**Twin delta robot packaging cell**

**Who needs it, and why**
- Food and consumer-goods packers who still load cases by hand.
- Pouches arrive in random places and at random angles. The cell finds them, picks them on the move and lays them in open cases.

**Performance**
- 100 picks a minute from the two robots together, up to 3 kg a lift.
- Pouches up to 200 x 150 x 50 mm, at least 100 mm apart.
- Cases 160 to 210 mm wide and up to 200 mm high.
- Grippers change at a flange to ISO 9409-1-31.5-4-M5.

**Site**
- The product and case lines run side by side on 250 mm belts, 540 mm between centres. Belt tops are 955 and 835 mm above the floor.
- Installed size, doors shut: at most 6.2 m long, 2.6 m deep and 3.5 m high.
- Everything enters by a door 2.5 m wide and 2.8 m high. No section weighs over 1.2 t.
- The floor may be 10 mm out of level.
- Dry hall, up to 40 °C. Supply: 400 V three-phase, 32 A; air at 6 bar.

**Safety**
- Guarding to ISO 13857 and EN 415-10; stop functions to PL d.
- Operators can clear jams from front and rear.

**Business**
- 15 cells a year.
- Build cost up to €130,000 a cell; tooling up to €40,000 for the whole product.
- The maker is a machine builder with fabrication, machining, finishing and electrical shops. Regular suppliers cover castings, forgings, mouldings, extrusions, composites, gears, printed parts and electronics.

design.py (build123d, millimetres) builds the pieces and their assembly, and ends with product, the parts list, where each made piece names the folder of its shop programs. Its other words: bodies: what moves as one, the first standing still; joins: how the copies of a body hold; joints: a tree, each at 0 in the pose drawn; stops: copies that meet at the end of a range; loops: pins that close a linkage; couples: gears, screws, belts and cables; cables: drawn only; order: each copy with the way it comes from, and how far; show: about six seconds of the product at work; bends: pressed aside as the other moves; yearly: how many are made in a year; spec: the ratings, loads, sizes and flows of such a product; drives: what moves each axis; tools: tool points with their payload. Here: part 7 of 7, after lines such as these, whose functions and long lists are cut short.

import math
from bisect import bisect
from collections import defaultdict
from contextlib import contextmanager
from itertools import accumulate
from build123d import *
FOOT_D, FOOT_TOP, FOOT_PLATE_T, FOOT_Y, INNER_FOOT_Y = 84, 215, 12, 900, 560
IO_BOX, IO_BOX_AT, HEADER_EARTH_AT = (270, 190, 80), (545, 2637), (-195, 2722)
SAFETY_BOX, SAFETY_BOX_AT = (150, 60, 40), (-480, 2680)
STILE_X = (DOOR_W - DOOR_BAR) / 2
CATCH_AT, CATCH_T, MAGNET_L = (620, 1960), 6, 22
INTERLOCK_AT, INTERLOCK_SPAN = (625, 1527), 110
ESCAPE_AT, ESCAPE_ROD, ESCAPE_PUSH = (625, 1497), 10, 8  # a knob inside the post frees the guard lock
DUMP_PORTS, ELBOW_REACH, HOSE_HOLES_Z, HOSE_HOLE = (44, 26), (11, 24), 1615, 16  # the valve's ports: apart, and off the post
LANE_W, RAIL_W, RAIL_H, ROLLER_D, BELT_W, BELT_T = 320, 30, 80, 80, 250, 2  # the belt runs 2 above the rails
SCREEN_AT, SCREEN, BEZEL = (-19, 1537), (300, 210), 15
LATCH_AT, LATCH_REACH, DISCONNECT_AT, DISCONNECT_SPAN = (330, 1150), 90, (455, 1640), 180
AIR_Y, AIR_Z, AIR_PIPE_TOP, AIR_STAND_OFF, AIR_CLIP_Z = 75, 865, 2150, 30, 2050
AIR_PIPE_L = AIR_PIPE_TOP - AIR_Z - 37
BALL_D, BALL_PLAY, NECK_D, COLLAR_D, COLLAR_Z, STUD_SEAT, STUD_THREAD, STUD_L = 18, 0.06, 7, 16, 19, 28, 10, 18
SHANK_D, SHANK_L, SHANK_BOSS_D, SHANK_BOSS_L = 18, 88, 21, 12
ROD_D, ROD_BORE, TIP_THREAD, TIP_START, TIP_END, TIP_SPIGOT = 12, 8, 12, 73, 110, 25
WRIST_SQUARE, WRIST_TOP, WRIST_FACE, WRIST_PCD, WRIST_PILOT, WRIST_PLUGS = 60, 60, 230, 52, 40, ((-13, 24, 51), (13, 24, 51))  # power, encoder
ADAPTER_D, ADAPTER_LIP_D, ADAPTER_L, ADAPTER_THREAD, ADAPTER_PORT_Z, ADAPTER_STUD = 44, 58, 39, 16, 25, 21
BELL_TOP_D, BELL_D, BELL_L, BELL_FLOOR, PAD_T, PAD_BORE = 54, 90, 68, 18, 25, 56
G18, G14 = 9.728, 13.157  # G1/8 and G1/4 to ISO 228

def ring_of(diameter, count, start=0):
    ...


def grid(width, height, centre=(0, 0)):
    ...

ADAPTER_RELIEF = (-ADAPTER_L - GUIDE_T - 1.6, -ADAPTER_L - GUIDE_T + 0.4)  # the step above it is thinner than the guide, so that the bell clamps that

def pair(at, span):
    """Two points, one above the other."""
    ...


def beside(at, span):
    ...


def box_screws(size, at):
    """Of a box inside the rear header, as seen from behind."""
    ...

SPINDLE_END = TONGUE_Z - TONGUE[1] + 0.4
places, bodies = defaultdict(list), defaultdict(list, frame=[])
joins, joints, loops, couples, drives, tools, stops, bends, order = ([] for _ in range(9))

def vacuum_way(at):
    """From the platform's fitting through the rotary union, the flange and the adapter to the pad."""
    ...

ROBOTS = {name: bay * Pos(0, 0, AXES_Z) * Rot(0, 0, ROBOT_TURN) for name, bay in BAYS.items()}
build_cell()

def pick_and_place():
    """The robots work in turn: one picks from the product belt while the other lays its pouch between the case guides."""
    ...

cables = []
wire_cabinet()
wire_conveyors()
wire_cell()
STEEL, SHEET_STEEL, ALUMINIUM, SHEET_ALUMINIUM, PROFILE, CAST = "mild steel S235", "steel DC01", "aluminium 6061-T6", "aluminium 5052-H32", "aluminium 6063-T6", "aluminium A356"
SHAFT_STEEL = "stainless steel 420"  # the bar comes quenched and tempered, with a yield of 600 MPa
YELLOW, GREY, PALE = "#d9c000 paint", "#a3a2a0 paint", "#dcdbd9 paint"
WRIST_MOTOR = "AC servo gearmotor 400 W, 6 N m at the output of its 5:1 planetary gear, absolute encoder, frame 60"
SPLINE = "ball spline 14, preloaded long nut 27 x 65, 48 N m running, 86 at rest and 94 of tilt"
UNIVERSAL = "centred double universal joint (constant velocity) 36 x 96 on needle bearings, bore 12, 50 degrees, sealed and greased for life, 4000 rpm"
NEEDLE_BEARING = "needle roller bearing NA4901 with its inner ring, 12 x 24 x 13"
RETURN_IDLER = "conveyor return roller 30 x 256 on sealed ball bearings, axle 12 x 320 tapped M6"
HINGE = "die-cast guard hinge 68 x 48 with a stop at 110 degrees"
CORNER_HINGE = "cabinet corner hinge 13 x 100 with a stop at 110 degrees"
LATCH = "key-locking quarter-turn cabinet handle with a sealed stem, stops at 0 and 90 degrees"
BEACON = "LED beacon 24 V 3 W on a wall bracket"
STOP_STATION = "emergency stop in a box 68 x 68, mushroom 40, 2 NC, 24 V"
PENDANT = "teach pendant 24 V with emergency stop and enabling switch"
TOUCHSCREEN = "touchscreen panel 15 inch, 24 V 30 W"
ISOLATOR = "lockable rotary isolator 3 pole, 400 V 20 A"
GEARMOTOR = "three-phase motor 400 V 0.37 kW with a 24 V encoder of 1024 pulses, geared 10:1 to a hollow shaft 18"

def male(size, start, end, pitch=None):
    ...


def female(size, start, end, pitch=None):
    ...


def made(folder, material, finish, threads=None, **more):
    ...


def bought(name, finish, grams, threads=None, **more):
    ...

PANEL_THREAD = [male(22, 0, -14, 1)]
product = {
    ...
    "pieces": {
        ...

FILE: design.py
        "Rod sleeve": bought("carbon fibre tube 16 x 12, telescoping, cut to length", "dark grey plastic", 58),
        "Rod tip": made("rod_tip", "aluminium 7075-T6", "aluminium", [male(TIP_THREAD, TIP_START, TIP_END)]),
        "Joint housing": made("joint_housing", ALUMINIUM, "aluminium", [female(TIP_THREAD, (SHANK_L, 0, 0), (SHANK_L - 18, 0, 0))]),
        "Gimbal housing": made("gimbal_housing", ALUMINIUM, "aluminium"),
        "Liner ring": made("liner_ring", "acetal (POM)", "white plastic"),
        "Liner cup": made("liner_cup", "acetal (POM)", "white plastic"),
        "Joint lid": made("joint_lid", ALUMINIUM, "aluminium"),
        "Ball stud": made("ball_stud", "stainless steel 420", "stainless steel", [male(STUD_THREAD, STUD_SEAT + 3, STUD_SEAT + STUD_L)]),
        "Boot": made("boot", "silicone", "light grey rubber"),
        "Tie pin": bought("hardened dowel pin 5 m6 x 30, stainless steel, ISO 8734", "stainless steel", 4.6),
        "Tie bush": bought("flanged polymer bush 5 E10 x 7 x 5, flange 11", "light grey plastic", 0.22),
        "Tie plate": made("tie_plate", "stainless steel 304", "stainless steel"),
        "Tie spacer": made("tie_spacer", ALUMINIUM, "aluminium"),
        "Swivel block": made("swivel_block", ALUMINIUM, "aluminium"),
        "Link plate": made("link_plate", SHEET_ALUMINIUM, "aluminium"),
        "Link spacer": made("link_spacer", ALUMINIUM, "aluminium"),
        "Pivot bush": bought("flanged steel-backed PTFE bush 8 F8 x 10 x 5.5, flange 15", "bronze", 1.9),
        "Wrist carrier": made("wrist_carrier", PROFILE, "black anodised aluminium"),
        "Wrist nose": made("wrist_nose", ALUMINIUM, "black anodised aluminium"),
        "Wrist motor": bought(WRIST_MOTOR, "black paint", 1750, [female(5, (x, y, WRIST_FACE), (x, y, WRIST_FACE - 11)) for x, y in ring_of(WRIST_PCD, 4, 45)]),
        "Wrist motor output": bought(WRIST_MOTOR, "steel", 95),
        "Drive tube": made("drive_tube", "aluminium 7075-T6", "aluminium"),
        "Key 5x20": bought("parallel key DIN 6885 A 5x5x20", "steel", 3.7),
        "Bearing 6805 inner ring": {"bought": "BEARING 6805"},
        "Bearing 6805 outer ring": {"bought": "BEARING 6805"},
        "Set screw M5x6, thread lock": {"bought": "ISO4026 M5x6"},
        "Spline nut": bought(SPLINE, "steel", 170),
        "Spline shaft": bought(SPLINE, "steel", 530),
        "Joint yoke": bought(UNIVERSAL, "stainless steel", 64),
        "Joint cross": bought(UNIVERSAL, "stainless steel", 16),
        "Joint centre": bought(UNIVERSAL, "stainless steel", 54),
        "Joint socket yoke": bought(UNIVERSAL, "stainless steel", 64),
        "Yoke pin": bought("heavy spiral spring pin ISO 8748 5x24", "blackened steel", 2.9),
        "Platform": made("platform", CAST, YELLOW),
        "Flange shaft": made("flange_shaft", SHAFT_STEEL, "stainless steel"),
        "Pinion shaft": made("pinion_shaft", SHAFT_STEEL, "stainless steel"),
        "Pinion cartridge": made("pinion_cartridge", ALUMINIUM, "aluminium"),
        "Pinion spacer": made("pinion_spacer", "stainless steel 303", "stainless steel"),
        "Pinion retainer": made("pinion_retainer", "stainless steel 304", "stainless steel"),
        "Bevel gear": bought("straight bevel gear, module 1.5, 18 teeth, shafts at 30 degrees, case-hardened, cut to order", "blackened steel", 60),
        "Key 3x18": bought("parallel key DIN 6885 A 3x3x18", "steel", 1.2),
        "Bearing 6902 inner ring": {"bought": "BEARING 6902"},
        "Bearing 6902 outer ring": {"bought": "BEARING 6902"},
        "Bearing 6201 inner ring": {"bought": "BEARING 6201"},
        "Bearing 6201 outer ring": {"bought": "BEARING 6201"},
        "Bearing NA4901 inner ring": bought(NEEDLE_BEARING, "steel", 9),
        "Bearing NA4901 outer ring": bought(NEEDLE_BEARING, "steel", 17),
        "Bearing 6001 inner ring": {"bought": "BEARING 6001"},
        "Bearing 6001 outer ring": {"bought": "BEARING 6001"},
        "Union seal": bought("radial shaft seal 15 x 24 x 5, FKM, greased", "black rubber", 3),
        "Shaft nut, thread lock": {"bought": "ISO4035 M12x1"},
        "Seat ring": made("seat_ring", "stainless steel 304", "stainless steel"),
        "Bearing cap": made("bearing_cap", ALUMINIUM, YELLOW),
        "Gear shim": bought("peelable laminated shim 56 x 38 x 0.5, bore 32, stainless steel, cut to order", "stainless steel", 3.7),
        "Push-in fitting": bought("push-in fitting G1/8 for 8 tube", "nickel", 12, [male(G18, 0, -6, 0.907)]),
        "Flange pin": {"bought": "ISO2338 5x14"},
        "Pilot O-ring": {"bought": "ORING 10x1.5"},
        "Gripper adapter": made("gripper_adapter", ALUMINIUM, "aluminium", [male(ADAPTER_THREAD, ADAPTER_RELIEF[0], -ADAPTER_L - ADAPTER_STUD, 1)]),
        "Relief valve": bought("vacuum relief valve M5", "#d9c000 plastic", 15, [male(5, 0, -6)]),
        "Pouch guide": made("pouch_guide", SHEET_ALUMINIUM, "aluminium"),
        "Guide pin": {"bought": "ISO2338 4x10"},
        "Suction bell": made("suction_bell", ALUMINIUM, "grey anodised aluminium", [female(ADAPTER_THREAD, (0, 0, 0), (0, 0, -BELL_FLOOR), 1)]),
        "Bell set screw": bought("set screw M6x16 with a brass tip, stainless steel", "stainless steel", 2.5, [male(6, 0, -16)]),
        "Suction pad": bought("foam suction ring 90 x 56 x 25, self-adhesive", "#c9a66b foam", 15),
        "Hinge post": made("hinge_post", STEEL, GREY),
        "Latch post": made("latch_post", STEEL, GREY),
        "Centre post": made("centre_post", STEEL, GREY),
        "Post grommet": bought("rubber grommet for a 25 hole in a 6 wall, bore 20", "black rubber", 3),
        "Hose grommet": bought("rubber grommet for a 16 hole in a 6 wall, bore 11", "black rubber", 2),
        "Top beam": made("top_beam", STEEL, GREY),
        "End cap": made("end_cap", STEEL, GREY),
        "Front sill": made("front_sill", STEEL, GREY),
        "Side beam": made("side_beam", STEEL, GREY),
        "End beam": made("end_beam", STEEL, GREY),
        "Side sill": made("side_sill", STEEL, GREY),
        "Mullion": made("mullion", STEEL, GREY),
        "Deck": made("deck", SHEET_STEEL, GREY),
        "Deck bearer": made("deck_bearer", STEEL, GREY),
        "Bottom rail": made("bottom_rail", STEEL, GREY),
        "Brace": made("brace", STEEL, GREY),
        "Header stub": made("header_stub", STEEL, GREY),
        "Bearer": made("bearer", STEEL, GREY),
        "Robot plate": made("robot_plate", STEEL, GREY),
        "Foot plate": made("foot_plate", STEEL, GREY, [female(16, (0, 0, 0), (0, 0, FOOT_PLATE_T))]),
        "Foot pad": made("foot_pad", STEEL, GREY, [female(16, (0, 0, 0), (0, 0, FOOT_PLATE_T))]),
        "Levelling foot": bought("levelling foot M16 x 170, base 84, 1500 kg", "stainless steel", 850, [male(16, 42, FOOT_TOP)]),
        "Strap pad": made("strap_pad", STEEL, GREY, [female(12, (0, 0, 0), (0, 0, FOOT_PLATE_T))]),
        "Joining strap": made("joining_strap", STEEL, GREY),
        "Earth lug": bought("ring cable lug M6 for an earth wire", "tinned copper", 6),
        "Toothed washer": bought("serrated lock washer DIN 6798 A M6", "zinc steel", 0.4),
        "Earth stud": {"bought": "STUD M6x16"},
        "Front header": made("front_header", SHEET_STEEL, GREY),
        "Rear header": made("rear_header", SHEET_STEEL, GREY),
        "Left header": made("left_header", SHEET_STEEL, GREY),
        "Right header": made("right_header", SHEET_STEEL, GREY),
        "Logo plate": made("logo_plate", SHEET_STEEL, GREY),
        "Seller plate": made("seller_plate", SHEET_STEEL, GREY),
        "Number plate": made("number_plate", SHEET_STEEL, GREY),
        "Header lamp": bought("pilot lamp 22, LED 24 V 20 mA, smoked lens", "black plastic", 35, PANEL_THREAD),
        "Panel nut": bought("panel nut M22x1", "black plastic", 3, [female(22, (0, 0, 0), (0, 0, 6), 1)]),
        "Remote I/O box": bought("remote I/O box 24 V, 16 inputs, 8 outputs, IP65", "#46566b paint", 2500, [female(6, (x, 0, 0), (x, 0, 12)) for x, _ in box_screws(IO_BOX, (0, 0))]),
        "Safety junction box": bought("passive safety junction box 24 V, 10 ports of 8 poles, IP67", "dark grey plastic", 450, [female(6, (x, 0, 0), (x, 0, 12)) for x, _ in box_screws(SAFETY_BOX, (0, 0))]),
        "Lower panel": made("lower_panel", SHEET_STEEL, GREY),
        "Side panel": made("side_panel", SHEET_STEEL, GREY),
        "Side pane": made("side_pane", "PC", "clear"),
        "Low side pane": made("low_side_pane", "PC", "clear"),
        "Pane washer": bought("thick washer DIN 7349 M6", "zinc steel", 4.6),
        "Product tunnel": made("product_tunnel", "PET", "clear"),
        "Case tunnel": made("case_tunnel", "PET", "clear"),
        "Hinge stile": made("hinge_stile", PROFILE, "aluminium"),
        "Latch stile": made("latch_stile", PROFILE, "aluminium"),
        "Door rail": made("door_rail", PROFILE, "aluminium"),
        "Door pane": made("door_pane", "PC", "clear"),
        "Gusset": made("gusset", SHEET_ALUMINIUM, "#b4b4b4 paint"),
        "Hinge post leaf": bought(HINGE, "grey paint", 60),
        "Hinge door leaf": bought(HINGE, "grey paint", 50),
        "Door handle": bought("bow handle, holes 120", "black plastic", 60),
        "Door tab": made("door_tab", SHEET_ALUMINIUM, "aluminium"),
        "Catch tab": made("catch_tab", SHEET_ALUMINIUM, "aluminium", [female(12, (CATCH_AT[0] - STILE_X, 0, 0), (CATCH_AT[0] - STILE_X, 0, CATCH_T))]),
        "Catch magnet": bought("pot magnet in a threaded body M12 x 22, 30 N", "nickel", 16, [male(12, 0, MAGNET_L)]),
        "Interlock actuator": bought("coded actuator for a guard lock", "stainless steel", 130),
        "Interlock": bought("guard lock 24 V with a solenoid bolt in its lower end, 1300 N, two safety outputs, for an escape release", "light grey plastic", 420, [female(8, (0, ESCAPE_AT[1] - INTERLOCK_AT[1], 0), (0, ESCAPE_AT[1] - INTERLOCK_AT[1], 12))]),
        "Escape release": bought("escape release for the guard lock, with a push rod through a 140 post", "#e01818 plastic", 110, [male(8, 0, 10)]),
        "Stop box": bought(STOP_STATION, "#e6d010 plastic", 150),
        "Stop box button": bought(STOP_STATION, "#e01818 plastic", 25),
        "Beacon": bought(BEACON, "white plastic", 130),
        "Beacon lens": bought(BEACON, "#f01010 plastic", 70),
        "Air dump valve": bought("safety air dump valve 24 V 3 W, G1/4", "aluminium", 290, [female(G14, (x, 0, DUMP_PORTS[1]), (x - math.copysign(10, x), 0, DUMP_PORTS[1]), 1.337) for x, _ in beside((0, 0), DUMP_PORTS[0])]),
        "Push-in elbow": bought("swivelling push-in elbow, G1/4 to 8 tube", "nickel", 22, [male(G14, 0, -8, 1.337)]),
        "Pendant holder": made("pendant_holder", SHEET_STEEL, "dark grey paint"),
        "Teach pendant": bought(PENDANT, "dark grey plastic", 1100),
        "Teach pendant face": bought(PENDANT, "white plastic", 90),
        "Teach pendant stop": bought(PENDANT, "#f01010 plastic", 15),
        "Hood": made("hood", SHEET_STEEL, GREY),
        "Hood corner": made("hood_corner", SHEET_STEEL, PALE),
        "Hood post": made("hood_post", ALUMINIUM, "aluminium"),
        "Set screw M6x20": {"bought": "ISO4026 M6x20"},
        "Hood mesh": bought("wire mesh cable tray 220 x 60, 500 long", "zinc steel", 850),
        "Valve stand": made("valve_stand", SHEET_STEEL, GREY),
        "Vacuum ejector": bought("multistage vacuum ejector with 24 V 2 W valves, blow-off and vacuum switch, -75 kPa", "black plastic", 750),
        "Product side rail": made("product_side_rail", PROFILE, "aluminium"),
        "Case side rail": made("case_side_rail", PROFILE, "aluminium"),
        "Case guide": made("case_guide", PROFILE, "aluminium"),
        "Outfeed guide": made("outfeed_guide", PROFILE, "aluminium"),
        "Guide flare": made("guide_flare", "stainless steel 304", "stainless steel"),
        "Guide post": made("guide_post", ALUMINIUM, "aluminium"),
        "Guide rod": made("guide_rod", "stainless steel 303", "stainless steel"),
        "Guide plate": made("guide_plate", STEEL, PALE),
        "Photo eye": bought("diffuse photoelectric sensor 24 V 30 mA, on its bracket", "black plastic", 45),
        "Product bed": made("product_bed", SHEET_ALUMINIUM, "aluminium"),
        "Case bed": made("case_bed", SHEET_ALUMINIUM, "aluminium"),
        "Product belt": bought("flat conveyor belt 250 x 2, polyurethane on polyester fabric, 10775 long, spliced in place and tensioned 0.4%", "dark grey rubber", 6300),
        "Case belt": bought("flat conveyor belt 250 x 2, polyurethane on polyester fabric, 8880 long, spliced in place and tensioned 0.4%", "dark grey rubber", 5400),
        "End plate": made("end_plate", ALUMINIUM, "aluminium"),
        "Nip cover": made("nip_cover", ALUMINIUM, "aluminium"),
        "Wave washer": bought("wave spring washer for bearing 6204, 46.6 x 39.2 x 0.6, 90 N at 2.2 high, 4 free", "blackened steel", 2.3, material="spring steel", flexible=True),
        "Drive roller": made("drive_roller", "steel C45", "zinc steel"),
        "Tail roller": made("tail_roller", ALUMINIUM, "aluminium"),
        "Tail axle": made("tail_axle", "steel C45", "zinc steel"),
        "Bearing 6204 inner ring": {"bought": "BEARING 6204"},
        "Bearing 6204 outer ring": {"bought": "BEARING 6204"},
        "Take-up cheek": made("take_up_cheek", ALUMINIUM, "aluminium"),
        "Cheek plate": made("cheek_plate", SHEET_ALUMINIUM, "aluminium"),
        "Jack screw": {"bought": "ISO4017 M10x100"},
        "Key 6x32": bought("parallel key DIN 6885 A 6x6x32", "steel", 8.7),
        "Gearmotor": bought(GEARMOTOR, "light grey paint", 8200),
        "Gearmotor hub": bought(GEARMOTOR, "steel", 330),
        "Product trestle": made("product_trestle", STEEL, GREY),
        "Case trestle": made("case_trestle", STEEL, GREY),
        "Idler axle": bought(RETURN_IDLER, "stainless steel", 290, [female(6, (0, 0, side * LANE_W / 2), (0, 0, side * (LANE_W / 2 - 15))) for side in (-1, 1)]),
        "Idler shell": bought(RETURN_IDLER, "stainless steel", 260),
        "Stand leg": made("stand_leg", STEEL, PALE),
        "Stand rung": made("stand_rung", STEEL, PALE),
        "Stand column": made("stand_column", STEEL, PALE),
        "Stand column top": made("stand_column_top", STEEL, PALE),
        "Leg cover": made("leg_cover", SHEET_STEEL, PALE),
        "Stand foot": made("stand_foot", STEEL, PALE),
        "Product stand head": made("product_stand_head", STEEL, PALE),
        "Case stand head": made("case_stand_head", STEEL, PALE),
        "Tie bar": made("tie_bar", STEEL, PALE),
        "Tie bar end": made("tie_bar_end", STEEL, PALE),
        "Tie bar cleat": made("tie_bar_cleat", STEEL, PALE),
        "Enclosure front": made("enclosure_front", SHEET_STEEL, PALE),
        "Enclosure rear": made("enclosure_rear", SHEET_STEEL, PALE),
        "Enclosure roof": made("enclosure_roof", SHEET_STEEL, PALE),
        "Camera beam": made("camera_beam", STEEL, PALE),
        "Enclosure rail": made("enclosure_rail", STEEL, PALE),
        "Enclosure seam rail": made("enclosure_seam_rail", STEEL, PALE),
        "Enclosure stud": made("enclosure_stud", STEEL, PALE),
        "Enclosure low panel": made("enclosure_low_panel", SHEET_STEEL, PALE),
        "Enclosure middle panel": made("enclosure_middle_panel", SHEET_STEEL, PALE),
        "Enclosure high panel": made("enclosure_high_panel", SHEET_STEEL, PALE),
        "Roof grommet": bought("rubber grommet for a 25 hole in a 2 wall, bore 20", "black rubber", 2),
        "Clinch nut M5": {"bought": "CLINCH M5"},
        "Clinch nut M6": {"bought": "CLINCH M6"},
        "Enclosure foot plate": made("enclosure_foot_plate", STEEL, PALE),
        "Camera": bought("machine vision camera with lens, Ethernet and trigger input, 24 V 4 W", "black paint", 480, [female(5, (0, y, 0), (0, y, -10)) for _, y in pair((0, 0), 40)]),
        "Light bar": bought("LED bar light 24 V 15 W", "aluminium", 600, [female(5, (0, y, 0), (0, y, -10)) for _, y in pair((0, 0), 260)]),
        "Cabinet shell": made("cabinet_shell", SHEET_STEEL, PALE),
        "Cabinet floor": made("cabinet_floor", SHEET_STEEL, PALE),
        "Cabinet roof": made("cabinet_roof", SHEET_STEEL, PALE),
        "Cabinet rail": made("cabinet_rail", SHEET_STEEL, PALE),
        "Plinth": made("plinth", SHEET_STEEL, PALE),
        "Cabinet door": made("cabinet_door", SHEET_STEEL, PALE),
        "Cabinet door stile": made("cabinet_door_stile", STEEL, PALE),
        "Cabinet door bar": made("cabinet_door_bar", STEEL, PALE),
        "Cabinet door seal": bought("self-adhesive closed-cell EPDM foam strip 8 x 6, 5.7 m", "black foam", 35, material="foam"),
        "Cabinet hinge pin": bought(CORNER_HINGE, PALE, 120, material="mild steel S235"),
        "Cabinet hinge cap": bought(CORNER_HINGE, PALE, 42, material="mild steel S235"),
        "Touchscreen": bought(TOUCHSCREEN, "light grey plastic", 3000, [female(4, (x, y, 0), (x, y, 8)) for x, y in grid(SCREEN[0] + BEZEL, SCREEN[1] - 40)]),
        "Touchscreen glass": bought(TOUCHSCREEN, "#ccfbf9 plastic", 310),
        "Name plate": made("name_plate", SHEET_ALUMINIUM, "#a3a2a0 paint"),
        "Emergency stop": bought("emergency stop button 22, mushroom 40, 2 NC", "#e01818 plastic", 75, PANEL_THREAD),
        "Push button": bought("push button 22, 1 NO, 24 V", "black plastic", 40, PANEL_THREAD),
        "Pilot lamp": bought("pilot lamp 22, LED 24 V 20 mA", "white plastic", 35, PANEL_THREAD),
        "Mode switch": bought("key switch 22, three positions, two channels, 24 V", "chrome", 70, PANEL_THREAD),
        "Latch case": bought(LATCH, "chrome", 85, [male(22, 0, -16, 1)]),
        "Latch handle": bought(LATCH, "chrome", 330, [female(5, (0, 0, SPINDLE_END), (0, 0, SPINDLE_END + 12))]),
        "Latch tongue": made("latch_tongue", "stainless steel 304", "stainless steel"),
        "Latch rod": made("latch_rod", "stainless steel 304", "stainless steel"),
        "Latch keeper": made("latch_keeper", STEEL, PALE),
        "Rod standoff": made("rod_standoff", STEEL, PALE),
        "Shoulder screw, thread lock": bought("slotted shoulder screw M6, shoulder 8 x 6.5", "zinc steel", 7, [male(6, 0, -9)]),
        "Latch washer": bought("large washer ISO 7093 M5", "zinc steel", 1.5),
        "Latch screw, thread lock": {"bought": "ISO7380 M5x10"},
        "Disconnect handle": bought("flange disconnect handle, lockable, with flexible cable", "black plastic", 400, [female(5, (0, y, 0), (0, y, 12)) for _, y in pair((0, 0), DISCONNECT_SPAN)]),
        "Isolator": bought(ISOLATOR, "#e6d010 plastic", 90, PANEL_THREAD),
        "Isolator knob": bought(ISOLATOR, "#e01818 plastic", 30),
        "Isolator contacts": bought("clip-on contact block for the isolator, 3 pole, 400 V 20 A", "grey plastic", 130),
        "Air service unit": bought("air filter regulator with gauge and pressure switch, G1/2, 6 bar", "aluminium", 1300, [female(21, (0, y, AIR_STAND_OFF), (0, 0.4 * y, AIR_STAND_OFF), 1.814) for y in (-25, 25)]),
        "Lockout valve": bought("lockable air shut-off valve G1/2", "#e6d010 paint", 380, [male(21, 0, -13, 1.814)]),
        "Air pipe": bought("steel pipe 1/2 inch, threaded at both ends, 1248 long", "dark grey paint", 1420, [male(21, 0, 13, 1.814), male(21, AIR_PIPE_L - 13, AIR_PIPE_L, 1.814)]),
        "Pipe adapter": bought("push-in adapter, G1/2 female to 8 tube", "nickel", 45, [female(21, (0, 0, 0), (0, 0, 14), 1.814)]),
        "Pipe clip": bought("pipe clip 21", "grey plastic", 22),
        "Eye bolt": bought("eye bolt DIN 580 M16", "zinc steel", 320, [male(16, 0, -27)]),
        "Eye plate": made("eye_plate", STEEL, PALE),
        "Filter fan": bought("filter fan 24 V 60 W, 550 m3/h free and 400 with its outlet filter, for a 292 cut-out", "light grey plastic", 3300),
        "Outlet filter": bought("outlet filter for a 292 cut-out", "light grey plastic", 900),
        "Tray bracket": made("tray_bracket", STEEL, GREY),
        "Cable basket": bought("wire mesh cable tray 200 x 110, 1040 long", "zinc steel", 1800),
        "Backplate": made("backplate", "galvanised steel DX51D", "zinc steel"),
        "Backplate spacer": bought("threaded spacer M8, 20 x 26", "zinc steel", 54, [female(8, (0, 0, 0), (0, 0, 26))]),
        "Device rail": bought("DIN rail TH 35-7.5, 700 long", "zinc steel", 260),
        "Wire duct": bought("slotted wire duct 40 x 60, 700 long", "light grey plastic", 270),
        "Main breaker": bought("circuit breaker 3 pole, 400 V 32 A", "dark grey plastic", 1000),
        "Breaker row": bought("four circuit breakers 3 pole, 400 V 6 to 16 A, with busbar", "white plastic", 1400),
        "Safety contactor": bought("two safety contactors in series, 400 V 32 A, coils 24 V", "dark grey plastic", 900),
        "Power supply": bought("power supply 400 V to 24 V 20 A", "aluminium", 1200),
        "Logic controller": bought("programmable logic controller 24 V with I/O and encoder modules", "black plastic", 1600),
        "Safety relay": bought("modular safety relay 24 V, 32 inputs and 8 outputs in two channels, with mode selection and delayed outputs, PL e", "#e6d010 plastic", 750),
        "Network switch": bought("Ethernet switch 24 V, 8 ports", "dark grey paint", 650),
        "Pendant switch": bought("pendant changeover unit 24 V for two robot controllers, with stop and enabling contacts in two channels", "dark grey plastic", 300),
        "Encoder splitter": bought("encoder and trigger splitter 24 V, for two encoders and two latch signals with their supply, four isolated outputs each", "dark grey plastic", 250),
        "Terminal row": bought("row of 90 rail terminals 4 mm2, with fuse and earth terminals", "grey plastic", 1100),
        "Inverter": bought("frequency inverter 400 V 0.37 kW, safe torque off, with a 24 V input for its control board", "dark grey plastic", 1100),
        "Robot controller": bought("robot controller 400 V 3.5 kW with processor board, four servo amplifiers, two latching conveyor tracking inputs, safe stop, safe speed and safe zones; heat loss 210 W, in air up to 45 C", "light grey paint", 38000),
        "Button screw M4x8": {"bought": "ISO7380 M4x8"},
        "Button screw M4x10": {"bought": "ISO7380 M4x10"},
        "Button screw M4x12": {"bought": "ISO7380 M4x12"},
        "Button screw M5x10": {"bought": "ISO7380 M5x10"},
        "Button screw M5x12": {"bought": "ISO7380 M5x12"},
        "Button screw M5x16": {"bought": "ISO7380 M5x16"},
        "Button screw M5x25": {"bought": "ISO7380 M5x25"},
        "Button screw M5x30": {"bought": "ISO7380 M5x30"},
        "Button screw M6x10": {"bought": "ISO7380 M6x10"},
        "Button screw M6x16": {"bought": "ISO7380 M6x16"},
        "Button screw M6x20": {"bought": "ISO7380 M6x20"},
        "Button screw M6x40": {"bought": "ISO7380 M6x40"},
        "Button screw M8x12": {"bought": "ISO7380 M8x12"},
        "Button screw M8x16": {"bought": "ISO7380 M8x16"},
        "Button screw M8x20": {"bought": "ISO7380 M8x20"},
        "Button screw M8x30": {"bought": "ISO7380 M8x30"},
        "Cap screw M3x6": {"bought": "ISO4762 M3x6"},
        "Cap screw M3x8": {"bought": "ISO4762 M3x8"},
        "Cap screw M4x20": {"bought": "ISO4762 M4x20"},
        "Cap screw M4x50": {"bought": "ISO4762 M4x50"},
        "Cap screw M5x16": {"bought": "ISO4762 M5x16"},
        "Cap screw M5x20": {"bought": "ISO4762 M5x20"},
        "Cap screw M5x40": {"bought": "ISO4762 M5x40"},
        "Cap screw M5x70": {"bought": "ISO4762 M5x70"},
        "Cap screw M6x16": {"bought": "ISO4762 M6x16"},
        "Cap screw M6x25": {"bought": "ISO4762 M6x25"},
        "Cap screw M8x16": {"bought": "ISO4762 M8x16"},
        "Cap screw M8x25": {"bought": "ISO4762 M8x25"},
        "Cap screw M8x40": {"bought": "ISO4762 M8x40"},
        "Cap screw M10x30": {"bought": "ISO4762 M10x30"},
        "Cap screw M12x25": {"bought": "ISO4762 M12x25"},
        "Cap screw M12x55": {"bought": "ISO4762 M12x55"},
        "Cap screw M16x50": {"bought": "ISO4762 M16x50"},
        "Nut M4": {"bought": "ISO4032 M4"},
        "Nut M5": {"bought": "ISO4032 M5"},
        "Nut M6": {"bought": "ISO4032 M6"},
        "Nut M12": {"bought": "ISO4032 M12"},
        "Nut M16": {"bought": "ISO4032 M16"},
        "Washer M8": {"bought": "ISO7089 M8"},
        "Washer M10": {"bought": "ISO7089 M10"},
        "Thick washer M8": bought("thick washer DIN 7349 M8", "zinc steel", 9.1),
        "Dowel 8x20": bought("hardened dowel pin 8 m6 x 20, with an extraction thread, stainless steel, ISO 8735", "stainless steel", 7),
        "Dowel 8x40": bought("hardened dowel pin 8 m6 x 40, stainless steel, ISO 8734", "stainless steel", 15.8),
        "Diamond pin 6": bought("hardened locating pin, shank 6 s6 x 13, diamond head 5.97 x 8, stainless steel", "stainless steel", 4),
        "Locating pin 8": bought("hardened locating pin, shank 8 s6 x 12, round head 8 f7 x 8, stainless steel", "stainless steel", 7.7),
        "Diamond pin 8": bought("hardened locating pin, shank 8 s6 x 12, diamond head 7.97 x 8, stainless steel", "stainless steel", 6.8),
        "Locating pin 10": bought("hardened locating pin, shank 10 s6 x 17, round head 10 f7 x 13, stainless steel", "stainless steel", 18),
        "Diamond pin 10": bought("hardened locating pin, shank 10 s6 x 17, diamond head 9.8 x 13, stainless steel", "stainless steel", 16),
    },
    "bodies": bodies,
    "joins": joins,
    "joints": joints,
    "loops": loops,
    "stops": stops,
    "bends": bends,
    "couples": couples,
    "drives": drives,
    "tools": tools,
    "cables": cables,
    "order": order,
    "show": pick_and_place(),
    # The mass is an estimate: two bays of 850 kg, two robots of 110, and the conveyors, enclosure and cabinet.
    "spec": {"grams": 2500000, "volts": 400, "watts": 8000, "mates": [["Flange shaft-1", "PCD 31.5"]], "flows": [vacuum_way(at) for at in ROBOTS.values()]},
}
